**Kick-off: bench-top semi-micro analytical balance**

Pharmacy and research laboratories weigh small samples straight into flasks. Their benches are crowded and draughty, and dry powders carry static. We need an analytical balance with a glass draft shield and a touch-screen terminal.

**Weighing**
- At least 200 g including the vessel; steps of 0.01 mg up to 100 g, 0.1 mg above.
- It adjusts itself; users handle no weights.
- It survives a 40 N push anywhere on the pan.
- Static on the sample is neutralised inside the shield.
- Loads can also hang below the balance.

**Access**
- Vessels up to 200 mm high; side openings at least 130 mm wide; loading also from above.
- Side doors open without touch, and by hand with the power off, at 2.5 N or less. A powered door never pushes a hand with more than 5 N.
- A removable shelf holds 150 g of samples while they reach room temperature.
- Everything near the sample comes out without tools and is wiped with water, detergent or ethanol.

**Place**
- Closed, terminal attached: 260 mm wide, 450 mm deep, 410 mm high at most. Balances stand side by side, so open doors may not add width; depth may grow to 600 mm.
- One person carries it: 8 kg at most.
- Rooms at 10 to 30 °C; benches out of level by up to 15 mm per metre in any direction.
- The terminal docks at the front or stands up to 0.8 m away.

**Connections, at the rear**
- Our 12 V adapter (5.5 x 2.1 mm plug), USB A and B, and a nine-pin serial port with screws 25 mm apart.
- Safety to IEC 61010-1.

**Business**
- 3,000 a year, at a factory cost below €1,200 each.

Processes and suppliers are open.

# The design

## What 0.01 mg in a draughty room demands

I set the capacity at 220 g, a tenth above the brief. That is 2.16 N on the pan. The other cases are a 40 N push, a hand pulling a door low on its handle, and a bench that slopes. Heat, air, static and magnetism near the pan matter more than strength.

## Choices the limits settle

| Choice | Taken | Rejected | Why it loses |
|---|---|---|---|
| Place of the cell | under the chamber floor | behind the chamber | its 156 mm bay in place of the 48 mm tower makes 405 + 108 = 513 mm, over 450 |
| Coil | on a 6:1 lever | straight under the pan | six times the current, 36 times the heat |
| Cell build | machined pieces, clamped foils | one wire-eroded block | long machine time per cell, against the cost aim |
| Side doors | slide to the rear | hinged | a 203 mm pane swings far past 260 mm |
| Door guide | ball bearings | plain slide | jams above a friction of 0.17 |
| Door gearing | spur | worm | a hand cannot drive it with the power off |
| Base | cast aluminium shell | added 10 mm steel slab | 230 x 259 x 10 mm adds 4.7 kg to about 5.6 kg |

## A cell that stays cool

Two parallel guides on 0.1 mm flexures keep the hanger upright. A link pulls the lever 7 mm from its pivot; the coil sits at 42 mm and needs 2.16 / 6 = 0.36 N. Its 660 turns at 24.7 mm mean diameter hold 51 m of wire. For 30 mA the gap must then reach 0.36 / (51 x 0.03) = 0.24 T. With 0.12 mm wire the coil has 78 Ω and gives off 0.07 W; without the lever it would be 2.5 W.

The magnet is samarium-cobalt, which drifts less with temperature than neodymium. A thermistor in its middle corrects the rest. A folded steel cover keeps stray field from the pan. Two 0.02 mm ribbons feed the coil on the pivot's axis, where their pull has no arm. A 2.2 mm cast wall keeps the board's warm air from the cell; what the aluminium conducts is still to be measured.

**Corner load.** The guide seats of frame and hanger are each held to 0.015 mm. The rest is trimmed: the upper seat is a bridge on two webs, 10 mm long and 1.1 mm thick, each about 550 N/mm stiff. One turn of a sprung screw adds 7.9 N, so that end sinks 0.014 mm.

**Calibration.** A motor cam lowers a stainless weight of about 205 g (25.7 cm³ x 8 g/cm³) onto the hanger, and lifts it again.

## A push that must not harm the foils

The pan sits on a cone sprung up against its arm with 1.62 N/mm x 9 mm = 14.6 N. Pushed in the middle, the cone sinks 1.5 mm at 17 N; then the pan's hub lands on the floor plate. At the rim it tips from 14.6 x 8 / (40 + 8) = 2.4 N, just above a full load; the pan's own weight and a weak spring eat into that, so the spring's force must be checked on delivery. The lever meets its stop once the hanger has sunk 0.03 mm, so the link carries this push, at 17 / (2.4 x 0.1) = 71 MPa. Two pins keep the hanger within 0.15 mm sideways.

## Doors for a motor and a hand

Each pane hangs from a carrier with two bearings 65.5 mm apart. A hand pulls up to 195 mm below them, so a plain slide would jam at a friction of 65.5 / (2 x 195) = 0.17. The gearmotor is bought to a breakaway torque of 10 N mm; on the pinion's 7.2 mm radius that is 1.4 N, and the bearings add 0.1 N. A hanging latch stops the door. Swung aside, it lets the door roll out for cleaning.

The top pane slides back in a lid that flips up and lifts off. Then the front lifts out, and shelf and floor follow.

A push on the open lid acts 176 mm from the hinge. Against the tower cap's edge, 3.9 mm from it, the pins would see about 44 times the force, and a knock could bend them and drop the lid with its glass. So two props on the cap stop the lid 36 mm from the hinge, which leaves 176 / 36 - 1 = 3.9 times. A knock of 30 N then puts 58 N on each pin, and 58 x 4.15 / 1.53 = 157 MPa is below the 205 MPa at which stainless 304 yields.

## Static, level and terminal

Two needles in the tower ionize the air. Their tips lie 3 mm inside 6 mm mouths, out of a finger's reach, and the supply is limited to 50 µA. Pan, ring and floor are metal; floor and ring are tied to the board's ground, so the paint must leave their contact faces bare. The pan isn't tied yet: the cell frame needs a wire to that ground.

Each M6 foot travels 6 mm. A wave washer takes up the thumbwheel's end play, so an unloaded foot keeps its setting.

The terminal hooks into notches that are open below, so it docks at any height of the base. Its spare cable is stowed under the base.

## Pieces and processes at 3,000 a year

This volume pays for moulds and casting dies; flat metal stays on the laser.

| Pieces | Material | Process | What it asks |
|---|---|---|---|
| Cell frame, hanger | aluminium 6061-T6 | extruded, sawn, milled | seats finished from one zero |
| Lever | 6061-T6 | milled | pivot and link seats in one cut |
| Flexures, link | beryllium copper | laser | flat foil |
| Pot, pole | free-cutting steel | turned, nickelled | pot's gap in one chucking |
| Magnet cover, spine | galvanised steel | laser, folded | holes clear of bends |
| Pan | stainless 304 | pressed | generous rim radius |
| Calibration weight | stainless 316 | turned, polished | vee grooves that centre it |
| Base, floor plate, wind ring, lid, tower cap | aluminium A380 | die cast, painted | even walls, draft |
| Top housing, tower wall, deck and rear covers, terminal shells, front frame, carriers, feet, wheels, tilt buttons | ABS | moulded | draft, even walls |
| Pinions, cam, release hooks | acetal | moulded | press fit on motor shafts for pinions and cam |
| Door rails | aluminium 6063-T6 | extruded | one section for rollers and screws |
| Panes, shelf | soda-lime glass | cut, ground | rounded corners |

Gearmotors, bearings, display, sensors, bubble level, ionizer supply and fasteners are bought.

## Assembly from the magnet outwards

1. Bond magnet and pole into the pot on a centring tube; screw the pot to the frame.
2. Fit lever and coil, centre the coil with a gauge pin, then add the magnet cover and the pivot.
3. Set the hanger with sleeves on its guard pins; clamp link and guides.
4. Fit feet, calibration drive, cell, weight and board in the base.
5. Build the tower with rails and doors, screw it to the top housing, close the base and add the rear cover.
6. Lay in floor, ring, pan and shelf; add front and lid; dock the terminal, plug in its cable and close it.

## Check against the brief

| Target | Verdict |
|---|---|
| 200 g; 0.01 and 0.1 mg steps | to be tested; laid out for 220 g |
| Adjusts itself | weight built in; accuracy to be tested |
| 40 N push | to be tested, above all at the rim |
| Static | to be tested |
| Load below | met: hook under the hanger, hole in the base |
| 200 mm vessel | met: 223 mm between pan and door rails, shelf out |
| 130 mm openings; top access | met: 144 mm; sliding top pane |
| Doors without touch | infrared sensors fitted; to be tested |
| Hand force 2.5 N; push 5 N | about 1.5 and 4 N; to be tested on sample motors. The 4 N is a stalled motor's: at 450 rpm the door moves at 0.34 m/s and its impact adds to the push, so a safe speed must be worked out for the firmware |
| Shelf, 150 g | met: 2 N at its front edge gives about 2 MPa; annealed glass bears about 7 MPa under lasting load |
| Cleaning | met for pan, ring, floor, shelf and panes; missed for the rear wall and its shelf posts, which are wiped in place: before release, a liner that draws out forwards by hand must cover the wall and its ledge over the shelf but leave the ionizer and the chamber light open, and the posts must come off by hand too. Still to be worked out are the liner's hold, its room, as floor and shelf stand 1 mm from the wall, and how the posts come to rest with their flats up; the model has neither change yet. ABS under ethanol to be tested |
| Closed size | met: 230 x 405 x 385 mm, 389 mm on raised feet |
| Doors open | met: 230 mm wide, 545 mm deep |
| 8 kg | about 5.6 kg estimated, 7 kg specified; to be weighed |
| 10 to 30 °C | to be tested |
| 15 mm/m slope | met: 6 mm over the 288 mm diagonal is 20 mm/m |
| Terminal 0.8 m away | met: 0.96 m on the worst side |
| Connections | openings and 25 mm screw spacing met; the sockets belong to the board's own layout |
| IEC 61010-1 | to be tested |
| €1,200 | not costed, so quotes and assembly time must be added up before release; the clamped cell, repeated flexures and catalogue motors serve it |

**Weak spots still open**
- No sum shows the 0.01 mg step yet. Noise and the coil's changing heat are left to firmware that is still to be written, and must be measured on a first cell.
- The pan stem and the doors have narrow gaps, not seals. If a draught moves the reading, they must be narrowed.
- The calibration and side-sensor plugs are both five-way, told apart only by labels. One kind must go to seven ways, as the tower already has a six-way plug.
- The base is a long flow for a 2.5 mm casting wall. Its filling must be worked out with the caster before the die is cut, and the wall thickened if it falls short.

design.py (build123d, millimetres) builds the pieces and their assembly, and ends with product, the parts list, where each made piece names the folder of its shop programs. Its other words: bodies: what moves as one, the first standing still; joins: how the copies of a body hold; joints: a tree, each at 0 in the pose drawn; stops: copies that meet at the end of a range; loops: pins that close a linkage; couples: gears, screws, belts and cables; followers: pushed along until they touch; springs: their two ends; order: each copy with the way it comes from, and how far; show: about six seconds of the product at work; flexes: a piece that bends as the hinge; bends: pressed aside as the other moves; carries: the load of its use; yearly: how many are made in a year; spec: the ratings, loads, sizes and flows of such a product; harnesses: wires and cables with their ends, holds and runs, cut to length; tolerances: datums, sizes and fits that matter, by piece. Part 1 of 4:

FILE: design.py
"""Semi-micro analytical balance, 220 g: force-restoration cell, motor doors, ionizer, tilting terminal."""
from functools import cache
from math import acos, asin, atan2, cos, degrees, hypot, pi, radians, sin, sqrt, tan

from build123d import *


WALL, DRAFT, RIB_DRAFT = 2.5, 1.5, 0.6
SHEET, GLASS, THIN_GLASS, FOIL, PCB = 1.5, 3, 2, 0.1, 1.6
PILOT, CLEAR, BOSS, CLINCH = 2.3, 3.4, 6.4, 4.2  # for 2.9 mm tapping screws, M3 screws and M3 clinch nuts
CAST_PILOT = 2.6  # for the same tapping screws in a die casting
HUB_BORE = 2.92  # acetal hubs on the motors' 3 mm shafts

PITCH = {1.6: 0.35, 2: 0.4, 3: 0.5, 4: 0.7, 6: 1}

# Base
BASE_FRONT, BASE_BACK, BASE_HALF, WAIST = -125, 134, 115, 104
SIDE_FRONT, SIDE_BACK = -98, 100
CORNERS = [((84, BASE_FRONT), (BASE_HALF, SIDE_FRONT)), ((BASE_HALF, SIDE_BACK), (90, BASE_BACK))]
CORNER_BULGE, SKIRT_Z, UNDER_Z, SEAM_Z, SEAM_RISE, SEAM_CREST = 4, 10, 20, 42, (-40, 48.5), (25, 54)
FLOOR_Z = UNDER_Z + WALL
DECK_Z, SHOULDER_Z, SHOULDER_HALF, SHOULDER_DROP, STAGE_Z = 64, 82, 98, 7.5, 96
STAGE_HALF, STAGE_FRONT, APRON_HALF, APRON_Z = 87, -89, 76, 52
CASE_SCREWS, CASE_SEAT = [(s * 92, y) for s in (1, -1) for y in (-76, 74)], 66
DECK_SCREWS, TONGUES = [(-35, -110), (35, -110)], (-60, 60)
LEVEL_AT, LEVEL_D, LEVEL_Z = (57, -109), 13, 80.5
WHEEL_D, WHEEL_Z, WHEEL_H, WHEEL_SET_IN, FLUTES = 32, 35, 12, 12.5, 30
LAND_D, LAND_H, SPIGOT_H = 15, 0.2, 2.5  # a wheel's raised middle bears under its thrust plate, its spigot runs in the casting
WAVE_BORE, WAVE_D, WAVE_FITTED = 11, 15, 0.5  # a wave washer under each wheel presses it up against that plate
THRUST_Z, THRUST_T, THRUST_REACH, THRUST_TURN, THRUST_THREAD = WHEEL_Z + WHEEL_H + LAND_H, 2, 21.5, 22.5, 7  # steel plates by which the casting stands on the wheels
FOOT_W, FOOT_H, FOOT_OUT, STEM_LENGTH = 30, 18, 4, 45
EYE_Y, EYE_Z, EYE_SLANT, EYE_SIZE, STATUS_AT = -38, 55.5, 7, (35, 9), (-28, -0.5)
BOARD_HALF, BOARD_FRONT, BOARD_BACK, BOARD_Z = 72, 66, 130, 26.5
BOARD_SCREWS = [(x, y) for x in (-67.5, 0, 67.5) for y in (70.5, 125.5)]
PORTS = {"power": (-53, 10), "USB-B": (-35, 13), "USB-A": (-15, 15.5), "RS232": (30, 32)}  # x and width
CABLE_HOLE, CABLE_CLIPS, HOOK_HOLE, CELL_WIRES = (-82, 36), [(-78, -20), (62, 10), (-60, 20), (44, 10), (-42, 20)], (0, 20), (-26, -30)
BAY_HALF, BAY_Y, BAY_TOP, BAY_WALL, BAY_BUSHES = 69, (-91.4, 64.4), SHOULDER_Z - WALL, 2.2, [(56, 48), (-56, 48)]  # the cell's closed bay
WIRE_WAY, CONTACT_AT = (0, 110.5), (-30, 78)  # the tower's wires and the floor plate's earth contact
HEADERS = {  # pin 1, turn and nets of the main board's JST PH sockets
    "J5": (-38, 71, 0, "COIL+ COIL- IR GND PHOTO VREF TEMP GND"), "J6": (52, 71, 0, "CAL+ CAL- +3V3 PARKED GND"), "J7": (8, 71, 0, "BLUE+ BLUE- +12V ION WHITE+ WHITE-"),
    "J12": (24, 71, 0, "LEFT+ LEFT- +3V3 GND LEFT_1 LEFT_2 RIGHT+ RIGHT- +3V3 GND RIGHT_1 RIGHT_2"), "J13": (-13, 71, 0, "GND GND"),
    "J8": (65, 92, 90, "+5V EYE_R GND LED_R+ LED_R-"), "J9": (-65, 100, -90, "+5V EYE_L GND LED_L+ LED_L-"), "J10": (-57, 71, 0, "+5V TO_TERM FROM_TERM GND")}

# Pan
PAN_Y, PAN_D, PAN_Z, PAN_T, PLATE_Z, PLATE_HALF = -4, 80, 110, 0.6, 98, 90
RING_D, RING_Z, RING_SLOTS = 127, 106.5, [(0, 42), (52, 40), (128, 40), (180, 42), (232, 40), (270, 22), (308, 40)]
CONE_D, CONE_TIP, CONE_Z, CONE_H = 8, 5.5, 100.5, 6
CONE_FLANGE, CONE_CLIP, OVERLOAD = (16, 1.5), (6, 12, 0.7), 1.5  # DIN 6799 6; from 14 N on, the cone sinks until the pan lands on the floor plate
OVERLOAD_SPRING = {"wire": 0.9, "outer": 10.5, "active_coils": 4, "free_length": 19.5, "fitted_length": 10.5}

# Weighing cell
LOW_Z, HIGH_Z, GUIDE_T, GUIDE_HALF, SPAN, BAND = 30, 80, 3, 15, 3, 6
FRAME_Y, HANGER_Y, FRAME_HALF, HANGER_HALF, FOIL_HALF, FLEX_X = -80, 8, 34, 15.5, 13, 9
BED_Z, BED_TOP, LEVER_Z, LEVER_T, HEAD_Z, UPRIGHT_Y = 35, 41, 63, 5, 70, -11
PIVOT_Y, SHORT_ARM, LONG_ARM, PIVOT_X = -3, 7, 42, 15
LINK_Y, COIL_Y, LINK_Z = PIVOT_Y + SHORT_ARM, PIVOT_Y - LONG_ARM, 40
BED_MID, SEAT_THREAD, CLAMP, CLAMP_T, CLAMP_X = (BED_Z + BED_TOP) / 2, 4, (11, 5), 1, 2.75
LEVER_MID, HEAD_MID, PIVOT_Z = LEVER_Z + LEVER_T / 2, HEAD_Z + CLAMP[1] / 2, HEAD_Z - 1
SLIT_Z, BRIDGE_HALF, WEB_LENGTH, WEB_T, TRIM_X, TRIM_THREAD, TRIM_RISE = (70.5, 73.5), 19.5, 10, 1.1, 16.5, 11, 0.035
SEAT_TOLERANCE = 0.015  # on the distance of the guide seats; the frame's holds with the trim springs fitted
TRIM_SPRING = {"wire": 0.8, "outer": 5.5, "active_coils": 2.5, "free_length": 8, "fitted_length": 6.8}
GUARDS, GUARD_D, GUARD_PLAY = [(11, 52), (-11, 52)], 4, 0.15  # two pins stop the hanger all round; sleeves on them set it while the foils are clamped
POST_D, POST_LENGTH, POST_HOLE, LEVER_POST_X, FRAME_POST_X = 1, 12, 2.5, 25, 31  # solder posts of the coil's ribbons
RIBBON_T, RIBBON_W, RIBBON_R, RIBBON_X = 0.02, 0.3, 3, 35
STOP_AT, STOP_PLAY, GATE_HALF, SENSOR_X = (9, -67), 0.3, 7.5, 5
CELL_SCREWS, COVER_Y, COVER_T = [(-25, -72), (25, -72), (0, -23)], -50, 0.8
ARM_Z, ARM_T, ARM_SCREWS = 85, 3, [(-7, 18.5), (7, 18.5)]
POT_D, POT_BORE, POT_H, POT_FLOOR, MAGNET_D, MAGNET_H, POLE_D, POLE_H = 36, 28, 19, 5, 20, 8, 20, 5
TUBE_D, TUBE_BORE, POT_SCREWS = 5, 3, [(0, -12), (0, 12)]
SHIELD_H, SHIELD_FOOT, SHIELD_SCREW_Z, POT_LEAD = 31, 12, 9.5, 1  # the magnet's cover and its lead-in on the pot
FORMER_BORE, COIL_ID, COIL_OD, COIL_Z, COIL_H, TURNS = 21.2, 22.8, 26.6, 52.5, 7, 660

# Calibration drive
WEIGHT_Y, WEIGHT_Z, WEIGHT_D, NECK_D, WEIGHT_HALF, NECK, WEIGHT_DROP = 36, 54, 18, 10, 55, (27.75, 29.75), 1.5
LIFTER_HALF, LIFTER_Z, LIFTER_PIN, HOLDER_HALF, HOLDER_Z = 29.5, 42, (57, 49), 31.3, 25.5
CAM_Y, CAM_D, CAM_THROW, HOLDER_SCREWS = 22, 12, 2.5, [(-10, 42), (10, 42)]
CAM_Z = LIFTER_Z - CAM_D / 2 - CAM_THROW
LEAF_T, LEAF_SCREWS, MOTOR_HOLES, HOLDER_BACK, PARK_AT = 0.8, [(-38, 55), (38, 55)], (-4.5, 4.5), 60.5, (20, 51)
LEAF_Z = WEIGHT_Z + WEIGHT_D / 2 - 0.7  # the leaf presses the raised weight into the lifter

# Draft shield
TOWER_BACK = 130
TOWER_HALF, TOWER_FRONT, TOWER_SEAM, SCOOP_Y, SCOOP_HALF, BROW_Y, BROW_Z = 88, 82, 109, 100, 85, 84, (268, 278)
SCOOP_R = (SCOOP_HALF**2 + (SCOOP_Y - TOWER_FRONT) ** 2) / (2 * (SCOOP_Y - TOWER_FRONT))
SPINE_Y, SPINE_HALF, SPINE_FEET = 122.5, 83, [(x, 112) for x in (-70, -30, 30, 70)]
WALL_SCREWS = [(x, z) for x in (-44, 44) for z in (120, 258)]
COVER_SCREWS, SUPPLY_Z = [(x, z) for x in (-68, 68) for z in (105, 295)], 198
ION_Z, ION_SIZE, ION_X, ION_Y, LAMP_Z = 251, (62, 21), 20, 98.6, 273.5
SHELF_Z, SHELF_FRONT, SHELF_HALF, POST_X, POST_DROP, POST_Y = 227, -86, 86, 76, 6.5, 82.5
POST_BACK, SHELF_LIP = POST_Y + 13, 12  # the lip is deeper than the shelf can slide behind the front pane
RAIL_Z, RAIL_TOP, RAIL_IN, RAIL_OUT, RAIL_BACK, RAIL_FLANGE = 333, 343.5, 75, 94.8, TOWER_BACK + 0.5, 3.5
RAIL_SCREW_X, RAIL_SCREW_Y, LUG_Y, LUG_HOLE, CAP_SCREWS = 79, (91, 116.5), -88, 3.3, [(-40, 104), (40, 104)]
FRAME_FRONT, FRAME_BACK, WINDOW_HALF, WINDOW_Z, RIM = -97, -92.3, 87.5, (96, 336), 3
DOOR_X, DOOR_BACK, DOOR_Z, CARRIER_Z, DOOR_TRAVEL, FIN_AT, FIN_H, FIN_OUT = 91.4, 111, 85, 313, 150, (-69, 143), 84, 16
TAPE_LENGTH, TAPE_W, TAPE_T = 200, 18, 0.6  # elastic bond, on which the carrier grows and shrinks along the glass
MODULE, TEETH, PITCH_X, PINION_Y, RACK_Z, RACK_H, RACK_BACK = 0.8, 18, 86, 103.5, 335, 4, 127.5
PINION_X, LATCH_X, LATCH_Y, LATCH_PIN = PITCH_X - MODULE * TEETH / 2, 95, RAIL_BACK + 0.2, 2.5
ROLLER_BORE, ROLLER_D, ROLLER_W, ROLLER_X, TRACK_Z = 4, 7, 2, DOOR_X + 0.1, (334.3, 341.5)  # bearing MR74
ROLLERS = [(FRAME_BACK + 4, TRACK_Z[1] - ROLLER_D / 2), (LATCH_Y - ROLLER_D / 2 - DOOR_TRAVEL, TRACK_Z[0] + ROLLER_D / 2)]  # the door's overhang lifts the front one
LID_HALF, LID_Z, LID_T, LID_NOSE, LID_SKIRT, OPENING_HALF, OPENING_Y = 99, 350, 2, -106, 337, 72, -69
HINGE_Y, KNUCKLE, HINGE_PIN, CAP_TOP, CAP_FLOOR, BLOCK_IN = 70, 3, 2.5, 350.5, 344.5, 75
HINGE_Z, CAP_FRONT, LID_PIN_X = LID_Z - KNUCKLE, HINGE_Y + KNUCKLE + 0.5, 80
LID_SWING, PROP = 97, (28, 38.6)  # open, the lid leans on two props of the tower cap, far enough from its hinge to spare the pins
TOP_PANE_Z, TOP_TRAVEL, HANDLE_HALF, HANDLE_H, HANDLE_DEPTH, GRIP_RIBS, GRIP_PITCH = 345.5, 100, 54, 15, 16, 27, 4.2

# Terminal
FACE = Plane((0, -196, 53)).rotated((10.3, 0, 0))
SPLIT = Plane((0, -196, 31.5)).rotated((12.5, 0, 0))
SCREEN, OVERLAY_T, TUB_Z, STEP_Y, STEP_Z, STAND_Z = (116, 95), 0.5, 13, -160, 27, 3
TERMINAL_EYE = [(68, 47.5), (68.5, 12.5), (79, 12.5), (73, 47.5)]
TILT_PIN, TILT_BUTTON, TILT_STEPS, BUTTON, PRESS = (-251, 9.5), (-178, 22), (0, 6, 12), 12, 3.8
SECTOR_X, CAP_X, BUTTON_THREAD, SPRING_FITTED, CABLE_Z, CABLE_BUSH = 69.7, 82.5, 6.8, 8, 22.2, 7
HOOK_Y, HOOK_Z, HOOK_X, HOOK_W, BARB, SLIDER_X = -145, 15.5, 56, 6, 2.5, (52, 73.5)
SHELL_SCREWS, SHELL_SEAT = [(s * 79, y) for s in (1, -1) for y in (-240, -203)], 29
KEEPER_SCREWS, STAND_FEET = [(34, HOOK_Y), (69, -131)], [(s * x, y) for s in (1, -1) for x, y in ((66, -252), (62, -166))]
PANEL_HALF, PANEL_Y, PANEL_Z = 32, (-214, -164.5), 18.5  # terminal board
PANEL_SCREWS = [(x, y) for x in (-22, 22) for y in (-209.5, -168)]
PANEL_HEADERS = {"J2": (-3, -209, 0, "+5V TO_LCD FROM_LCD GND"), "J3": (26.5, -196, 90, "+5V EYE_R GND"), "J4": (-26, -192, -90, "+5V EYE_L GND")}

X, Y, Z = Plane.YZ, Plane.XZ, Plane.XY  # sketch planes, named by the axis that they look along
SIDES = (1, -1)


class via(tuple):
    """A point of an outline through which an arc passes."""


def outline(*points):
    """A face from corners (u, v), rounded corners (u, v, r) and via points."""
    edges, count = [], len(points)
    for k, p in enumerate(points):
        q, r = points[(k + 1) % count], points[(k + 2) % count]
        if not isinstance(p, via):
            edges.append(Edge.make_three_point_arc(p[:2], tuple(q), r[:2]) if isinstance(q, via) else Edge.make_line(p[:2], q[:2]))
    face = Face(Wire(edges))
    for u, v, r in (p for p in points if len(p) == 3):
        face = face.fillet_2d(r, [face.vertices().sort_by_distance((u, v, 0))[0]])
    return face if face.normal_at().Z > 0 else -face


def both(*half):
    """An outline that is symmetric about u = 0, from its right half."""
    return outline(*half, *(type(p)((-p[0], *p[1:])) for p in half[::-1] if p[0]))


def rect(u0, u1, v0, v1, r=0):
    return outline(*((u, v, r) if r else (u, v) for u, v in ((u0, v0), (u1, v0), (u1, v1), (u0, v1))))


def centred(w, h, r=0, at=(0, 0)):
    return rect(at[0] - w / 2, at[0] + w / 2, at[1] - h / 2, at[1] + h / 2, r)


def discs(d, *places):
    return [Face(Wire.make_circle(d / 2, Plane((*p, 0)))) for p in places or [(0, 0)]]


def inset(face, by):
    return Face(face.outer_wire().offset_2d(-by, Kind.INTERSECTION)) if by else face


def polar(r, angle, about=(0, 0)):
    return about[0] + r * cos(radians(angle)), about[1] + r * sin(radians(angle))


def arc_slot(r, width, a, b, about=(0, 0)):
    """A round-ended slot along an arc from angle a to b."""
    h, p = width / 2, lambda radius, angle: polar(radius, angle, about)
    return outline(p(r + h, a), via(p(r + h, (a + b) / 2)), p(r + h, b), via(polar(h, b + 90, p(r, b))),
                   p(r - h, b), via(p(r - h, (a + b) / 2)), p(r - h, a), via(polar(h, a - 90, p(r, a))))


def prisms(faces, start, end, draft=0, along=Z, true=None):
    """Sketches extruded from level start to end, narrowing by the draft; they have their size at level true."""
    sign, solids = -1 if along is Y else 1, []
    way = along.z_dir * sign * (end - start)
    for face in faces if isinstance(faces, list) else [faces]:
        solid = Solid.extrude(along.offset(sign * start) * face, way)
        if draft:
            walls = [f for f in solid.faces() if abs(f.normal_at().dot(along.z_dir)) < 0.5]
            solid = solid.draft(walls, Plane(along.offset(sign * (start if true is None else true)).origin, z_dir=way), draft)
        solids.append(solid)
    return solids


def pad(*args, **words):
    add(prisms(*args, **words))


def cut(*args, **words):
    add(prisms(*args, **words), mode=Mode.SUBTRACT)


def keep(*args, **words):
    add(prisms(*args, **words), mode=Mode.INTERSECT)


def turned(*profile, mode=Mode.ADD):
    """A profile of (r, z) revolved about z."""
    revolve(Y * outline(*profile), Axis.Z, mode=mode)


def bosses(places, root, end, d=BOSS, hole=PILOT, along=Z, floor=1):
    pad(discs(d, *places), root, end, RIB_DRAFT, along, true=end)
    cut(discs(hole, *places), end, root + (floor if end > root else -floor), 0, along)


def tapped(d, places, start, depth, along=Z):
    """Blind threads; the drill goes two pitches further."""
    cut(discs(d, *places), start, start + depth, along=along)
    cut(discs(d - PITCH[d], *places), start, start + depth * (1 + 2 * PITCH[d] / abs(depth)), along=along)


def screw_wells(places, under, seat, well=7.4, hole=CLEAR):
    """Hollow pillars in which a screw's head sits, put in from below."""
    pad(discs(well + 2 * WALL, *places), under + 1, seat, DRAFT, true=seat)
    cut(discs(well, *places), under - 1, seat - WALL, DRAFT, true=seat - WALL)
    cut(discs(hole, *places), under, seat)


def folded(path, t):
    """The section of a sheet bent square at each corner of its middle line; inside radius t."""
    ways = [(Vector(b) - Vector(a)).normalized() for a, b in zip(path, path[1:])]
    normals, sides = [Vector(-w.Y, w.X) for w in ways], []
    for s in SIDES:
        side = [tuple(Vector(path[0]) + normals[0] * s * t / 2)[:2]]
        for p, a, b in zip(path[1:], normals, normals[1:]):
            side.append((*tuple(Vector(p) + (a + b) * s * t / 2)[:2], t if a.cross(b).Z * s > 0 else 2 * t))
        sides += (side + [tuple(Vector(path[-1]) + normals[-1] * s * t / 2)[:2]])[::s]
    return outline(*sides)


def at(x, y, z, way=(0, 0, 1)):
    return Location(Plane((x, y, z), x_dir=(0, 1, 0) if way[0] else (1, 0, 0), z_dir=way))


UP, DOWN, FORE, AFT = (0, 0, 1), (0, 0, -1), (0, -1, 0), (0, 1, 0)


# ---------------------------------------------------------------- base

def corner(a, b, out):
    """The point that lies out from the middle of a corner's chord, and the angle of that way."""
    angle = degrees(atan2(b[1] - a[1], b[0] - a[0])) - 90
    return polar(out, angle, ((a[0] + b[0]) / 2, (a[1] + b[1]) / 2)), angle


LEGS = [Location((s * x, y, 0), angle if s > 0 else 180 - angle) for s in SIDES
        for (x, y), angle in (corner(a, b, CORNER_BULGE - WHEEL_SET_IN) for a, b in CORNERS)]
LEG_AT = [tuple(leg.position)[:2] for leg in LEGS]
THRUSTS = [leg * Location((0, 0, THRUST_Z), THRUST_TURN if leg.position.X > 0 else -THRUST_TURN) for leg in LEGS]
THRUST_HOLES = [polar(THRUST_REACH, 180 + s * THRUST_TURN) for s in SIDES]
THRUST_SCREWS = [tuple((plate * Pos(*p)).position)[:2] for plate in THRUSTS for p in THRUST_HOLES]
SIDE_MID, SIDE_SAG = (SIDE_FRONT + SIDE_BACK) / 2, BASE_HALF - WAIST
SIDE_R = ((SIDE_BACK - SIDE_MID) ** 2 + SIDE_SAG**2) / (2 * SIDE_SAG)
EYE_TURN = asin((SIDE_MID - EYE_Y) / SIDE_R)
EYES = [Plane((s * (WAIST + SIDE_R * (1 - cos(EYE_TURN)) - 0.3), EYE_Y, EYE_Z), z_dir=(s * cos(EYE_TURN), sin(EYE_TURN), 0),
              x_dir=(-s * sin(EYE_TURN), cos(EYE_TURN), tan(radians(EYE_SLANT)))) for s in SIDES]
SLIDES = [Plane(eye.origin, z_dir=(s, 0, 0), x_dir=(0, 1, tan(radians(EYE_SLANT)))) for s, eye in zip(SIDES, EYES)]
STATUS = [Plane(eye.from_local_coords((STATUS_AT[0], s * STATUS_AT[1])), z_dir=(s, 0, 0)) for s, eye in zip(SIDES, EYES)]


def base_plan(w=0):
    (a, b), (c, d) = CORNERS
    return inset(both(a, via(corner(a, b, CORNER_BULGE)[0]), b, via((WAIST, SIDE_MID)), c, via(corner(c, d, CORNER_BULGE)[0]), d), w)


def seam_side(to):
    """Side view of all that lies between the housings' arched seam and the level to."""
    return outline((-170, to), (-170, SEAM_Z), (SIDE_FRONT, SEAM_Z), SEAM_RISE, via(SEAM_CREST), (SIDE_BACK, SEAM_Z), (170, SEAM_Z), (170, to))


def shoulder(w=0):
    return inset(both((SHOULDER_HALF + 2 * (BASE_HALF - SHOULDER_HALF), 0), (SHOULDER_HALF + 2 * (BASE_HALF - SHOULDER_HALF), SHOULDER_Z - 2 * SHOULDER_DROP), (SHOULDER_HALF, SHOULDER_Z)), w)


def scoop_y(x, gap=0):
    """Where the tower's concave wall, or an arc at a gap before it, passes x."""
    return SCOOP_Y - SCOOP_R + sqrt((SCOOP_R - gap) ** 2 - x * x)


def chamber_plan(half, front, gap, r):
    return both((half, front, r), (half, scoop_y(half, gap), r), via((0, SCOOP_Y - gap)))


def wheel_windows():
    return [leg * rect(0, 22, -14.5, 14.5) for leg in LEGS]


@cache
def tub(w=0):
    with BuildPart() as p:
        pad(base_plan(w), 70, FLOOR_Z if w else SKIRT_Z, DRAFT, true=SEAM_Z + 6)
        if w:
            fillet(p.edges().group_by(Axis.Z)[0], 1)
    return p.part


def bay_plan(w=0):
    return inset(rect(-BAY_HALF, BAY_HALF, *BAY_Y, 6), w)


@cache
def bay_wall():
    """Keeps draughts and the board's warmth from the cell; a rib of the top housing closes on it"""
    with BuildPart() as p:
        pad(bay_plan(), FLOOR_Z, BAY_TOP, 1, true=BAY_TOP)
        cut(bay_plan(BAY_WALL), BAY_TOP, FLOOR_Z, 1)
    return p.part


def port_notches():
    return [centred(w, 16, at=(x, BASE_BACK)) for x, w in PORTS.values()]


def make_bottom_housing():
    with BuildPart() as p:
        add(tub())
        add(tub(WALL), mode=Mode.SUBTRACT)
        cut(seam_side(90), -130, 130, along=X)
        cut(base_plan(WALL + 1), SKIRT_Z, UNDER_Z, DRAFT)
        cut(outline((SIDE_FRONT + 8, SKIRT_Z), via((SIDE_MID, UNDER_Z - 0.5)), (SIDE_BACK - 8, SKIRT_Z), (SIDE_MID, 0)), -130, 130, along=X)
        cut([leg * rect(0, 22, -FOOT_W / 2 - 0.3, FOOT_W / 2 + 0.3) for leg in LEGS], SKIRT_Z, UNDER_Z, RIB_DRAFT, true=UNDER_Z)
        cut(wheel_windows(), SEAM_Z + 1, WHEEL_Z - 0.5, DRAFT, true=WHEEL_Z)
        # notches for the terminal's hooks and cable and for the sockets
        hooks = [rect(s * (HOOK_X - PRESS - 0.3), s * (HOOK_X + HOOK_W + 0.3), BASE_FRONT - 6, BASE_FRONT + 6) for s in SIDES]  # open below, so that the base rises free of them
        cut([*hooks, centred(24, 12, at=(0, BASE_FRONT))], SKIRT_Z, UNDER_Z, DRAFT, true=UNDER_Z)
        cut(port_notches(), SEAM_Z + 1, BOARD_Z + 1, RIB_DRAFT, true=BOARD_Z)
        add(bay_wall())
        cut(discs(6, *BAY_BUSHES), BAY_Y[1] - 5, BAY_Y[1] + 2, along=Y)
        # pillars and bosses
        bosses(LEG_AT, FLOOR_Z, WHEEL_Z, 15, 11, floor=0)
        cut(discs(11, *LEG_AT), WHEEL_Z, FLOOR_Z, RIB_DRAFT, true=FLOOR_Z)
        cut(discs(6.4, *LEG_AT), UNDER_Z, FLOOR_Z)
        pad(discs(7, *THRUST_SCREWS), FLOOR_Z, THRUST_Z, DRAFT, true=THRUST_Z)
        tapped(3, THRUST_SCREWS, THRUST_Z, -THRUST_THREAD)
        screw_wells(CASE_SCREWS, UNDER_Z, CASE_SEAT)
        screw_wells(CELL_SCREWS, UNDER_Z, BED_Z, 8.6, 4.5)
        pad(discs(7, *BOARD_SCREWS), FLOOR_Z, BOARD_Z, 3, true=BOARD_Z)
        pad(discs(8, *HOLDER_SCREWS), FLOOR_Z, HOLDER_Z, 3, true=HOLDER_Z)
        cut(discs(3, *BOARD_SCREWS, *HOLDER_SCREWS), UNDER_Z, BOARD_Z)
        cut(discs(14, HOOK_HOLE) + discs(12, CABLE_HOLE), UNDER_Z, FLOOR_Z)
    return p.part


@cache
def hood(w=0):
    """The top housing's outside, or with w its room."""
    with BuildPart() as p:
        pad(base_plan(w), SEAM_Z - 6, SHOULDER_Z + 1, DRAFT, true=SEAM_Z + 6)
        keep(shoulder(w), -140, 140, along=Y)
        pad(inset(chamber_plan(STAGE_HALF, STAGE_FRONT, 4, 4), w), SHOULDER_Z - 4, STAGE_Z - w, DRAFT, true=STAGE_Z - 3)
        cut(rect(-140, 140, -140, SIDE_FRONT + w), 100, DECK_Z - w, RIB_DRAFT, true=DECK_Z)
        cut(rect(-APRON_HALF - w, APRON_HALF + w, -140, BASE_FRONT + 3.2 + w), 70, APRON_Z - w, RIB_DRAFT, true=APRON_Z)
    return p.part


def eye_cores(k, deep):
    """Window pocket, sensor opening and lamp hole of one side."""
    return (prisms(inset(centred(*EYE_SIZE, 1.2), -0.25), 2, -1.5, 6, EYES[k], true=-1.5) + prisms(centred(20, 5.6, 1), -deep, 0, along=SLIDES[k])
            + prisms(discs(5.05), -deep, 3, along=STATUS[k]))


def make_top_housing():
    with BuildPart() as p:
        add(hood())
        add(hood(WALL), mode=Mode.SUBTRACT)
        cut(seam_side(0), -130, 130, along=X)
        cut(wheel_windows(), SEAM_Z - 1, WHEEL_Z + WHEEL_H + 0.5, DRAFT, true=WHEEL_Z + WHEEL_H)
        bosses(CASE_SCREWS, SHOULDER_Z - 2, CASE_SEAT)
        gusset = prisms(both((103, SHOULDER_Z - 4), (DOOR_X + GLASS + 1.8, DOOR_Z + 6)), 70, 80, along=Y)[0]
        add([fin & gusset for fin in prisms([centred(8, 3, 1, (s * (DOOR_X + GLASS + 4.5), 75)) for s in SIDES], SHOULDER_Z - 2, DOOR_Z + 6, 1)])  # door guides
        pad((bay_plan(0.3) - bay_plan(BAY_WALL - 0.3)) & rect(-80, 80, STAGE_FRONT + 1, 80), STAGE_Z - WALL, BAY_TOP, RIB_DRAFT)
        bosses([CONTACT_AT], STAGE_Z - WALL, STAGE_Z - 7, hole=3.05, floor=-WALL)
        pad(centred(31.5, 11.5, 4, WIRE_WAY), SHOULDER_Z, SHOULDER_Z + 6, DRAFT)  # collar that keeps spills from the board
        cut(centred(28, 8, 2.3, WIRE_WAY), SHOULDER_Z - WALL, SHOULDER_Z + 6, RIB_DRAFT, true=SHOULDER_Z + 6)
        pad(discs(11, LEVEL_AT), DECK_Z, LEVEL_Z - 8, DRAFT)
        cut(discs(7, LEVEL_AT), DECK_Z - WALL, LEVEL_Z - 10, DRAFT)
        cut(discs(14, (0, PAN_Y)), STAGE_Z - WALL, STAGE_Z)
        cut([centred(16.4, 2.9, at=(x, FRAME_BACK - WALL / 2)) for x in TONGUES] + discs(CLEAR, *SPINE_FEET), SHOULDER_Z - WALL, SHOULDER_Z)
        cut(discs(CLEAR, *DECK_SCREWS), DECK_Z - WALL, DECK_Z)
        for k in (0, 1):
            add(eye_cores(k, 5), mode=Mode.SUBTRACT)
    return p.part


@cache
def deck(w=0):
    with BuildPart() as crown:
        for y, edge, middle in ((SIDE_FRONT + 1, SHOULDER_Z - 0.5, SHOULDER_Z + 0.3), (BASE_FRONT - 1, 68.5, 78.5)):
            add(Y.offset(-y) * both((120, 40), (120, edge - w), via((0, middle - w))))
        loft(ruled=True)
    with BuildPart() as p:
        pad(base_plan(w), APRON_Z - 2, 90, DRAFT, true=SEAM_Z + 6)
        keep(rect(-140, 140, -140, SIDE_FRONT - 0.2 - w), APRON_Z - 3, 91, RIB_DRAFT, true=DECK_Z)
        keep(shoulder(w), -140, 140, along=Y)
        add(crown.part, mode=Mode.INTERSECT)
    return p.part


def apron():
    """Front view of all that lies under the deck cover's rim."""
    return both((150, 20), (150, DECK_Z), (APRON_HALF - 0.3, DECK_Z), (APRON_HALF - 0.5, APRON_Z + 0.3))


def make_deck_cover():
    with BuildPart() as p:
        add(deck())
        add(deck(WALL), mode=Mode.SUBTRACT)
        cut(apron(), -140, -90, along=Y)
        cut(rect(-100, 100, BASE_FRONT + 5, -90), 40, DECK_Z)
        bosses(DECK_SCREWS, 78.5, DECK_Z)
        pad(discs(LEVEL_D + 4, LEVEL_AT), LEVEL_Z - 6, LEVEL_Z, DRAFT, true=LEVEL_Z)
        cut(discs(LEVEL_D + 0.2, LEVEL_AT), LEVEL_Z - 7, LEVEL_Z + 2, RIB_DRAFT, true=LEVEL_Z)
    return p.part


def foot_plan():
    h = FOOT_W / 2
    return outline((-11, -h, 7), (11.5, -h, 4), via((WHEEL_SET_IN + 4.5, 0)), (11.5, h, 4), (-11, h, 7))


def make_foot():
    with BuildPart() as p:
        pad(foot_plan(), 0, FOOT_H, 1, true=FOOT_H - 4)
        fillet(p.edges().group_by(Axis.Z)[-1], 1)
        cut(inset(foot_plan(), 2.2), 0, FOOT_H - WALL, 1, true=FOOT_H - 4)
        pad(discs(10.5), FOOT_H - WALL, 4, RIB_DRAFT, true=4)  # hub with an M6 thread
        cut(discs(6), 0, FOOT_H)
    return p.part


def make_thumbwheel():
    r, step = WHEEL_D / 2, 360 / FLUTES
    rim = outline(*(q for k in range(FLUTES) for q in (polar(r, k * step), polar(r, (k + 0.45) * step), via(polar(r - 0.5, (k + 0.725) * step)))))
    with BuildPart() as p:
        pad(rim, 0, WHEEL_H, RIB_DRAFT)
        cut(discs(WHEEL_D - 5.5), 0, WHEEL_H - WALL, 1)
        pad(discs(13.5), WHEEL_H - WALL, WAVE_FITTED, RIB_DRAFT, true=WAVE_FITTED)  # hub with an M6 thread
        pad(discs(10.8), WAVE_FITTED, -SPIGOT_H, RIB_DRAFT)
        pad(discs(LAND_D), WHEEL_H, WHEEL_H + LAND_H)
        cut(discs(6), -SPIGOT_H, WHEEL_H + LAND_H)
    return p.part


def make_thrust_plate():
    x, y = THRUST_HOLES[1]
    with BuildPart() as p:
        pad(outline((x - 3.5, -y - 3.8, 3.5), (0, -9), via((9, 0)), (0, 9), (x - 3.5, y + 3.8, 3.5)), 0, THRUST_T)
        cut(discs(12.4) + discs(CLEAR, *THRUST_HOLES), 0, THRUST_T)
    return p.part


def make_side_window():
    with BuildPart() as p:
        pad(centred(*EYE_SIZE, 0.8), 0, 1.5)
    return p.part


def make_main_board():
    with BuildPart() as p:
        pad(rect(-BOARD_HALF, BOARD_HALF, BOARD_FRONT, BOARD_BACK), 0, PCB)
        cut(discs(3.2, *BOARD_SCREWS, *((PORTS["RS232"][0] + s * 12.5, BOARD_BACK - 9.1) for s in SIDES)), 0, PCB)
    return p.part


# ---------------------------------------------------------------- pan and floor

def plate_plan(w=0):
    return inset(chamber_plan(PLATE_HALF, FRAME_BACK + 0.4, 1, 6), w)


def make_floor_plate():
    lip = outline((-68, scoop_y(68, 1.5)), via((0, SCOOP_Y - 1.5)), (68, scoop_y(68, 1.5)), (68, scoop_y(68, 5)), via((0, SCOOP_Y - 5)), (-68, scoop_y(68, 5)))
    with BuildPart() as p:
        pad(plate_plan(), PLATE_Z - 5, PLATE_Z, 2)
        fillet(p.edges().group_by(Axis.Z)[-1], 3)
        cut(plate_plan(WALL), PLATE_Z - 5, STAGE_Z, 4)
        pad(lip, PLATE_Z - 2, PLATE_Z + 5, 3, true=PLATE_Z)
        with Locations((0, PAN_Y, PLATE_Z)):  # collar round the stem and a ridge that centres the ring
            pad(discs(21), 0, COLLAR_H, 3)
            cut(discs(16), COLLAR_H, -2, 3)
            pad(discs(RING_D - 5.6)[0] - discs(RING_D - 9.6)[0], 0, 1.2)
    return p.part


def make_wind_ring():
    r, h = RING_D / 2, RING_Z - PLATE_Z
    with BuildPart() as p:
        turned((r, 0), (r, 2), (r - 7.5, h, 3), (42.6, h, 1), (42.3, h - 4.5), (44, h - 4.5), (44.2, h - 1.8), (r - 8.3, h - 1.8, 1.2), (r - 2, 0.8), (r - 1.9, 0))
        cut([arc_slot(51, 4.5, a - span / 2 + 2, a + span / 2 - 2) for a, span in RING_SLOTS], h - 2, h)
        cut([centred(10, 20, at=(s * r, 0)) for s in SIDES], 0, 2.4)
    return p.part


def pan_profile(t=0):
    """Half section of the pan's upper face, or at t its lower face; the rim's top is at 0."""
    r, rim, well, slope = PAN_D / 2, 2.2, 1, 15
    centre, shift = (r - rim, -rim), t * tan(radians(slope / 2))
    x, z = polar(rim, 90 + slope, centre)
    return [(0, -well - t), (x - (z + well) / tan(radians(slope)) + shift, -well - t), polar(rim - t, 90 + slope, centre),
            via(polar(rim - t, 50, centre)), (r - t, -rim), (r - t, -4)]


PAN_UNDER = PAN_Z + pan_profile(PAN_T)[0][1]


def make_pan():
    with BuildPart() as p:
        turned(*pan_profile(), *pan_profile(PAN_T)[::-1])
    return p.part


HUB_PROFILE = [(6, 0), (6, PAN_UNDER - CONE_Z - 1), (14, PAN_UNDER - CONE_Z - 1), (14, PAN_UNDER - CONE_Z)]
COLLAR_H = CONE_Z + HUB_PROFILE[1][1] - OVERLOAD - PLATE_Z


def make_pan_hub():
    h = PAN_UNDER - CONE_Z
    with BuildPart() as p:
        turned((CONE_D / 2, 0), *HUB_PROFILE, (CONE_TIP / 2, h), (CONE_TIP / 2, CONE_H))
    return p.part


CONE_FOOT, CONE_CLIP_Z = CONE_Z - ARM_Z, ARM_T + OVERLOAD_SPRING["fitted_length"]
CONE_PROFILE = [(CONE_TIP / 2, CONE_FOOT + CONE_H), (CONE_D / 2, CONE_FOOT), (CONE_D / 2, 0), (CONE_FLANGE[0] / 2, 0), (CONE_FLANGE[0] / 2, -CONE_FLANGE[1])]
CONE_GROOVE = (CONE_CLIP_Z - 0.05, CONE_CLIP_Z + CONE_CLIP[2])


def make_pan_cone():
    """The spring holds its flange up against the arm; it sinks or tips under a blow."""
    with BuildPart() as p:
        turned((0, CONE_FOOT + CONE_H), *CONE_PROFILE, (0, -CONE_FLANGE[1]))
        cut(discs(CONE_D + 1)[0] - discs(CONE_CLIP[0])[0], *CONE_GROOVE)
    return p.part


def make_pan_arm():
    with BuildPart() as p:
        pad(both((9, PAN_Y - 9, 8), (12, 14, 3), (12, 23, 2)), 0, ARM_T)
        cut(discs(CONE_D + 0.6, (0, PAN_Y)) + discs(CLEAR, *ARM_SCREWS), 0, ARM_T)
    return p.part


# ---------------------------------------------------------------- weighing cell

def frame_section(stock=0):
    """Side view of the extrusion; stock lies on the three flexure seats."""
    y0, y1, seat = FRAME_Y - BAND, FRAME_Y, PIVOT_Y - FOIL / 2
    return [(y0, LOW_Z - stock), (y1, LOW_Z - stock), (y1, BED_Z), (UPRIGHT_Y, BED_Z), (UPRIGHT_Y, HEAD_Z), (seat + stock, HEAD_Z), (seat + stock, HEAD_Z + BAND),
            (UPRIGHT_Y - BAND, HEAD_Z + BAND), (UPRIGHT_Y - BAND, BED_TOP), (y1, BED_TOP), (y1, HIGH_Z + stock), (y0, HIGH_Z + stock)]


def seat_holes(y):
    return [(s * FLEX_X, y) for s in SIDES]


def clamp_holes(v, *us):
    return [(u + s * CLAMP_X, v) for u in us for s in SIDES]


TRIM_SCREWS = [(s * TRIM_X, FRAME_Y - BAND / 2) for s in SIDES]
FRAME_POSTS = [(s * FRAME_POST_X, PIVOT_Y - 2 * RIBBON_R) for s in SIDES]
BED_HOLES = [(x, COIL_Y + y) for x, y in POT_SCREWS]


def make_cell_frame():
    """The upper seat is a bridge on two thin webs. Two sprung screws draw its ends down, 0.015 mm a turn, to trim the corner load."""
    end, web, r = BRIDGE_HALF + WEB_LENGTH, HIGH_Z - WEB_T, (SLIT_Z[1] - SLIT_Z[0]) / 2
    with BuildPart() as p:
        pad(outline(*frame_section()), -FRAME_HALF, FRAME_HALF, along=X)
        cut(rect(-GATE_HALF, GATE_HALF, -20, 0), LEVER_Z - 2, HIGH_Z)
        tapped(2, seat_holes(FRAME_Y - BAND / 2), LOW_Z, SEAT_THREAD)
        tapped(2, seat_holes(FRAME_Y - BAND / 2), HIGH_Z, -SEAT_THREAD)
        cut(both((end, SLIT_Z[0], r), (end, web, r), (BRIDGE_HALF, web, r), (BRIDGE_HALF, SLIT_Z[1])), FRAME_Y, FRAME_Y - BAND, along=Y)
        cut(discs(CLEAR, *TRIM_SCREWS), HIGH_Z, SLIT_Z[1])
        tapped(3, TRIM_SCREWS, SLIT_Z[0], -TRIM_THREAD)
        cut(discs(4, *CELL_SCREWS, STOP_AT) + discs(TUBE_D, (0, COIL_Y)) + discs(CLEAR, *BED_HOLES) + discs(6, CELL_WIRES), BED_Z, BED_TOP)
        cut(discs(GUARD_D, *GUARDS), UPRIGHT_Y, UPRIGHT_Y - BAND, along=Y)
        cut(discs(POST_HOLE, *FRAME_POSTS), HEAD_Z, HEAD_Z + BAND)
        tapped(2, clamp_holes(HEAD_MID, PIVOT_X, -PIVOT_X), PIVOT_Y - FOIL / 2, -SEAT_THREAD, Y)
        cut(discs(2.4, *((s * SENSOR_X, LEVER_MID) for s in SIDES)), FRAME_Y, FRAME_Y - BAND, along=Y)
        for s in SIDES:
            tapped(3, [(COVER_Y, BED_MID)], s * FRAME_HALF, -s * 7, X)
    return p.part


def hanger_section(stock=0):
    """Side view of the extrusion: flexure seats, link foot, weigh-below hook and the vee that takes the weight."""
    y, foot, vee = HANGER_Y, LINK_Y + FOIL / 2 - stock, WEIGHT_Z - WEIGHT_DROP - WEIGHT_D / sqrt(2)
    return [(y, LOW_Z - stock), (y + 8, LOW_Z - stock), (y + 8, LOW_Z - 5), (y + 16, LOW_Z - 5), (y + 16, LOW_Z - 1), (y + 14, LOW_Z - 1), (y + 14, LOW_Z - 3), (y + 10.5, LOW_Z - 3),
            (y + 10.5, LOW_Z + 1), (y + 14, LOW_Z + 6.5), (WEIGHT_Y + 2, LOW_Z + 6.5), (WEIGHT_Y + 9.5, vee + 5), (WEIGHT_Y + 9.5, vee + 7.5), (WEIGHT_Y + 7.5, vee + 7.5), (WEIGHT_Y, vee),
            (WEIGHT_Y - 7.5, vee + 7.5), (y + 14, vee + 7.5), (y + 14, ARM_Z), (y + 7, ARM_Z), (y + 7, HIGH_Z + stock), (y, HIGH_Z + stock),
            (y, LINK_Z + 4), (foot, LINK_Z + 4), (foot, LINK_Z - 4), (y, LINK_Z - 4)]


def make_hanger():
    with BuildPart() as p:
        pad(outline(*hanger_section()), -HANGER_HALF, HANGER_HALF, along=X)
        tapped(2, seat_holes(HANGER_Y + BAND / 2), LOW_Z, SEAT_THREAD)
        tapped(2, seat_holes(HANGER_Y + BAND / 2), HIGH_Z, -SEAT_THREAD)
        tapped(3, ARM_SCREWS, ARM_Z, -7)
        tapped(2, clamp_holes(LINK_Z, 0), LINK_Y + FOIL / 2, SEAT_THREAD, Y)
        cut(discs(10, (0, LEVER_MID)), HANGER_Y, HANGER_Y + 14, along=Y)  # lets a driver reach the link's screws
        cut(discs(GUARD_D + 2 * GUARD_PLAY, *GUARDS), HANGER_Y, HANGER_Y + 14, along=Y)
    return p.part


GUIDE_ENDS = (FRAME_Y + SPAN, HANGER_Y - SPAN)
GUIDE_HOLES = seat_holes(GUIDE_ENDS[0] + BAND / 2) + seat_holes(GUIDE_ENDS[1] - BAND / 2)


def make_guide_arm():
    with BuildPart() as p:
        pad(rect(-GUIDE_HALF, GUIDE_HALF, *GUIDE_ENDS, 1.5), 0, GUIDE_T)
        cut(rect(4.5 - GUIDE_HALF, GUIDE_HALF - 4.5, GUIDE_ENDS[0] + 7, GUIDE_ENDS[1] - 7, 3), 0, GUIDE_T)
        cut(discs(2, *GUIDE_HOLES), 0, GUIDE_T)
    return p.part


def make_guide_flexure():
    with BuildPart() as p:
        pad(centred(2 * FOIL_HALF, SPAN + 2 * BAND, 1), 0, FOIL)
        cut([centred(2 * FOIL_HALF - 7, SPAN, 1.2)] + discs(2.2, *seat_holes((SPAN + BAND) / 2), *seat_holes(-(SPAN + BAND) / 2)), 0, FOIL)
    return p.part


def make_guide_clamp():
    with BuildPart() as p:
        pad(centred(2 * FOIL_HALF, BAND, 0.5), 0, CLAMP_T)
        cut(discs(2.2, *seat_holes(0)), 0, CLAMP_T)
    return p.part


def make_foil_clamp():
    with BuildPart() as p:
        pad(centred(*CLAMP, 0.5), 0, CLAMP_T)
        cut(discs(2.2, *clamp_holes(0, 0)), 0, CLAMP_T)
    return p.part


def make_pivot_flexure():
    x, h = PIVOT_X, CLAMP[0] / 2
    with BuildPart() as p:
        pad(both((x + h, HEAD_Z + BAND), (x + h, LEVER_Z), (x - h, LEVER_Z), (x - h, HEAD_Z + 1.5, 0.5)), 0, FOIL)
        cut([centred(2 * h - 4, 2, 0.9, (s * x + e * h, PIVOT_Z)) for s in SIDES for e in SIDES], 0, FOIL)
        cut(discs(2.2, *clamp_holes(LEVER_MID, x, -x), *clamp_holes(HEAD_MID, x, -x)), 0, FOIL)
    return p.part


LINK_NECKS = (LINK_Z + 6, LEVER_Z - 2.5)


def make_link():
    with BuildPart() as p:
        pad([rect(-3, 3, LINK_Z, LEVER_MID)] + [centred(*CLAMP, 0.5, (0, z)) for z in (LINK_Z, LEVER_MID)], 0, FOIL)
        cut(discs(3.6, *((s * 3, z) for s in SIDES for z in LINK_NECKS)) + discs(2.2, *clamp_holes(LINK_Z, 0), *clamp_holes(LEVER_MID, 0)), 0, FOIL)
    return p.part


FORMER_SCREWS, VANE_Y = [(0, COIL_Y - 6), (0, COIL_Y + 6)], FRAME_Y + 4.5
LEVER_POSTS = [(s * LEVER_POST_X, PIVOT_Y) for s in SIDES]


def lever_plan():
    """Nose for the link, crossbar for the pivots with an ear for each post, beam, fork round the stop, and vane."""
    (sx, sy), seat, nose, r = STOP_AT, PIVOT_Y - FOIL / 2, LINK_Y - FOIL / 2, 2
    right = [(CLAMP[0] / 2, nose), (CLAMP[0] / 2, seat, r), (LEVER_POST_X - 2.5, seat, r), (LEVER_POST_X - 2.5, 0), (LEVER_POST_X + 2.5, 0), (LEVER_POST_X + 2.5, -10), (5, -10, r)]
    tail = [(5, sy + 6, r), (sx + 5, sy + 6, 2), (sx + 5, sy - 2), (sx + r, sy - 2), (sx + r, sy + 0.5), via((sx, sy + 0.5 + r)), (sx - r, sy + 0.5), (sx - r, sy - 2),
            (1, sy - 2, r), (1, VANE_Y - 2.5), (-1, VANE_Y - 2.5), (-1, sy - 2, r), (-5, sy + 4)]
    return outline(*right, *tail, *((-p[0], *p[1:]) for p in right[::-1]))


def make_lever():
    with BuildPart() as p:
        pad(lever_plan(), 0, LEVER_T)
        cut(discs(2.4, *FORMER_SCREWS) + discs(POST_HOLE, *LEVER_POSTS), 0, LEVER_T)
        cut(discs(TUBE_BORE + 1, (0, COIL_Y)), 0, LEVER_T)  # a gauge pin in the sensor tube centres the former while its screws are tightened
        cut(discs(2, *clamp_holes(LEVER_T / 2, PIVOT_X, -PIVOT_X)), PIVOT_Y, -10, along=Y)
        tapped(2, clamp_holes(LEVER_T / 2, 0), LINK_Y - FOIL / 2, -SEAT_THREAD, Y)
        cut(discs(1, (VANE_Y, LEVER_T / 2)), -1, 1, along=X)  # light aperture
    return p.part

def make_coil_ribbon():
    """Feeds the coil. It meets the lever on the pivot's axis, where its pull has no arm."""
    h, r, bend = RIBBON_W / 2, RIBBON_R, (RIBBON_X, PIVOT_Y - RIBBON_R)
    edge = lambda q: [(LEVER_POST_X, bend[1] + q), polar(q, 90, bend), via(polar(q, 0, bend)), polar(q, -90, bend), (FRAME_POST_X, bend[1] - q)]
    with BuildPart() as p:
        pad(outline(*edge(r + h), *edge(r - h)[::-1]), 0, RIBBON_T)
        pad([centred(POST_HOLE, POST_HOLE, 0.3, post) for post in (LEVER_POSTS[0], FRAME_POSTS[0])], 0, RIBBON_T)  # tabs, soldered to the heads of both posts
    return p.part


def make_magnet_pot():
    with BuildPart() as p:
        turned((TUBE_D / 2, 0), (POT_D / 2, 0), (POT_D / 2, POT_H - POT_LEAD), (POT_D / 2 - POT_LEAD, POT_H), (POT_BORE / 2, POT_H), (POT_BORE / 2, POT_FLOOR, 0.4), (TUBE_D / 2, POT_FLOOR))
        cut(discs(3, *POT_SCREWS), 0, POT_FLOOR)
        cut(discs(3, (0, SHIELD_SCREW_Z)), -POT_D, POT_D, along=X)
    return p.part


SHIELD_PATH = [(s * (POT_D + SHEET) / 2, z) for s in (-1, 1) for z in (0, SHIELD_H + SHEET / 2)[::-s]]


def make_magnet_cover():
    """Leads the pole's stray flux back into the pot, and keeps it from what lies on the pan."""
    r, foot = POT_D / 2, SHIELD_FOOT / 2
    with BuildPart() as p:
        pad(folded(SHIELD_PATH, SHEET), -r, r, along=Y)
        cut([outline((s * foot, 0), (s * r, 0), (s * r, r - foot)) for s in SIDES] + discs(CLEAR, (0, SHIELD_SCREW_Z)), -POT_D, POT_D, along=X)
    return p.part


TUBE_OUTER, TUBE_LENGTH = TUBE_D - 0.04, BED_TOP - BED_Z + POT_FLOOR + MAGNET_H + POLE_H


def make_sensor_tube():
    """Centres pot, magnet and pole on the frame, and holds the thermistor in the magnet's middle."""
    with BuildPart() as p:
        pad(discs(TUBE_OUTER)[0] - discs(TUBE_BORE)[0], 0, TUBE_LENGTH)
    return p.part


def make_magnet():
    with BuildPart() as p:
        pad(discs(MAGNET_D)[0] - discs(TUBE_D + 0.2)[0], 0, MAGNET_H)
        chamfer(p.edges().filter_by(GeomType.CIRCLE), 0.3)
    return p.part


def make_pole():
    with BuildPart() as p:
        pad(discs(POLE_D), 0, POLE_H)
        chamfer(p.edges().group_by(Axis.Z)[-1], 0.3)
        cut(discs(TUBE_D), 0, POLE_H)
    return p.part


FORMER_H, FORMER_CHEEK, FORMER_TOP, COIL_LEADS = LEVER_Z - COIL_Z + 1, 1, 3, [polar(12, 90 - s * 30) for s in SIDES]


def make_coil_former():
    a, b = COIL_ID / 2, COIL_OD / 2
    with BuildPart() as p:
        turned((FORMER_BORE / 2, 0), (b, 0), (b, FORMER_CHEEK), (a, FORMER_CHEEK), (a, FORMER_CHEEK + COIL_H), (b, FORMER_CHEEK + COIL_H), (b, FORMER_H),
               (TUBE_BORE / 2, FORMER_H), (TUBE_BORE / 2, FORMER_H - FORMER_TOP), (FORMER_BORE / 2, FORMER_H - FORMER_TOP, 0.2))
        cut(discs(2, *((x, y - COIL_Y) for x, y in FORMER_SCREWS)), FORMER_H, FORMER_H - FORMER_TOP)
        cut(discs(1.2, *COIL_LEADS), FORMER_H, FORMER_CHEEK + COIL_H)
    return p.part


def make_coil():
    with BuildPart() as p:
        pad(discs(COIL_OD)[0] - discs(COIL_ID)[0], 0, COIL_H)
    return p.part


STOP_GROOVE = (LEVER_Z - STOP_PLAY - BED_TOP, LEVER_Z + LEVER_T + STOP_PLAY - BED_TOP)
STOP_D, STOP_NECK, STOP_THREAD, STOP_H = 7, 3, 6, STOP_GROOVE[1] + 2.5


def make_stop_screw():
    r, (a, b) = STOP_D / 2, STOP_GROOVE
    with BuildPart() as p:
        turned((0, -STOP_THREAD), (1.5, -STOP_THREAD), (2, 0.5 - STOP_THREAD), (2, -1.5), (1.5, -1.5), (1.5, 0), (r, 0), (r, a), (STOP_NECK / 2, a), (STOP_NECK / 2, b), (r, b), (r, STOP_H), (0, STOP_H))
        cut(centred(10, 1), STOP_H, STOP_H - 1)
    return p.part


COVER_PATH = [(s * (FRAME_HALF + COVER_T / 2), z) for s, z in ((-1, BED_Z - 1), (-1, HIGH_Z + 4.2), (1, HIGH_Z + 4.2), (1, BED_Z - 1))]


def make_cell_cover():
    with BuildPart() as p:
        pad(folded(COVER_PATH, COVER_T), FRAME_Y + 1, PAN_Y - 12, along=Y)
        cut(discs(CLEAR, (COVER_Y, BED_MID)), -40, 40, along=X)
    return p.part


# ---------------------------------------------------------------- calibration drive

HOLDER_PATH = [(s * x, z) for s in (-1, 1) for x, z in ((43, LEAF_Z - SHEET / 2), (HOLDER_HALF - SHEET / 2, LEAF_Z - SHEET / 2), (HOLDER_HALF - SHEET / 2, HOLDER_Z + SHEET / 2))[::-s]]
LIFTER_PATH = [(s * (LIFTER_HALF - SHEET / 2), z) for s, z in ((-1, 53.5), (-1, LIFTER_Z + SHEET / 2), (1, LIFTER_Z + SHEET / 2), (1, 53.5))]


def make_weight_holder():
    slot, edge = NECK_D / 2 + 3, HOLDER_Z + 2 * SHEET + 0.5
    with BuildPart() as p:
        pad(folded(HOLDER_PATH, SHEET), CAM_Y - 8, HOLDER_BACK, along=Y)
        cut(outline((0, 20), (32, 20), (32, edge), (0, edge)), -50, 50, along=X)
        cut(outline((0, 58), (WEIGHT_Y - slot, 58), (WEIGHT_Y - slot, 44, 2), (WEIGHT_Y + slot, 44, 2), (WEIGHT_Y + slot, 58), (47, 58), (47, 70), (0, 70)), -50, 50, along=X)
        cut(discs(4.2, (CAM_Y, CAM_Z)) + discs(3, PARK_AT) + discs(1.8, *((CAM_Y + y, CAM_Z) for y in MOTOR_HOLES)), 0, 50, along=X)
        cut(discs(3.1, LIFTER_PIN), -50, 50, along=X)
        cut(discs(CLEAR, *HOLDER_SCREWS) + discs(CLINCH, *LEAF_SCREWS), HOLDER_Z, LEAF_Z)
    return p.part


def make_lifter():
    vee = WEIGHT_Z - NECK_D / sqrt(2)
    with BuildPart() as p:
        pad(folded(LIFTER_PATH, SHEET), CAM_Y - 5, HOLDER_BACK, along=Y)
        cut(rect(-HANGER_HALF - 2, HANGER_HALF + 2, 0, 49, 2), LIFTER_Z, LIFTER_Z + SHEET)
        cut(outline((0, 51.5), (WEIGHT_Y - 51.5 + vee, 51.5), (WEIGHT_Y, vee, 1), (WEIGHT_Y + 56 - vee, 56), (0, 56)), -50, 50, along=X)
        cut(discs(3.1, LIFTER_PIN), -50, 50, along=X)
    return p.part


PIN_HALF, CLIP_X, CLIP_GROOVE = HOLDER_HALF + 2.4, HOLDER_HALF + 0.4, (2.3, 0.7)  # DIN 6799 2.3


def make_lifter_pin():
    d, wide = CLIP_GROOVE
    half = [(1.5, CLIP_X), (d / 2, CLIP_X), (d / 2, CLIP_X + wide), (1.5, CLIP_X + wide), (1.5, PIN_HALF), (0, PIN_HALF)]
    with BuildPart() as p:
        turned(*half, *((r, -z) for r, z in half[::-1]))
    return p.part
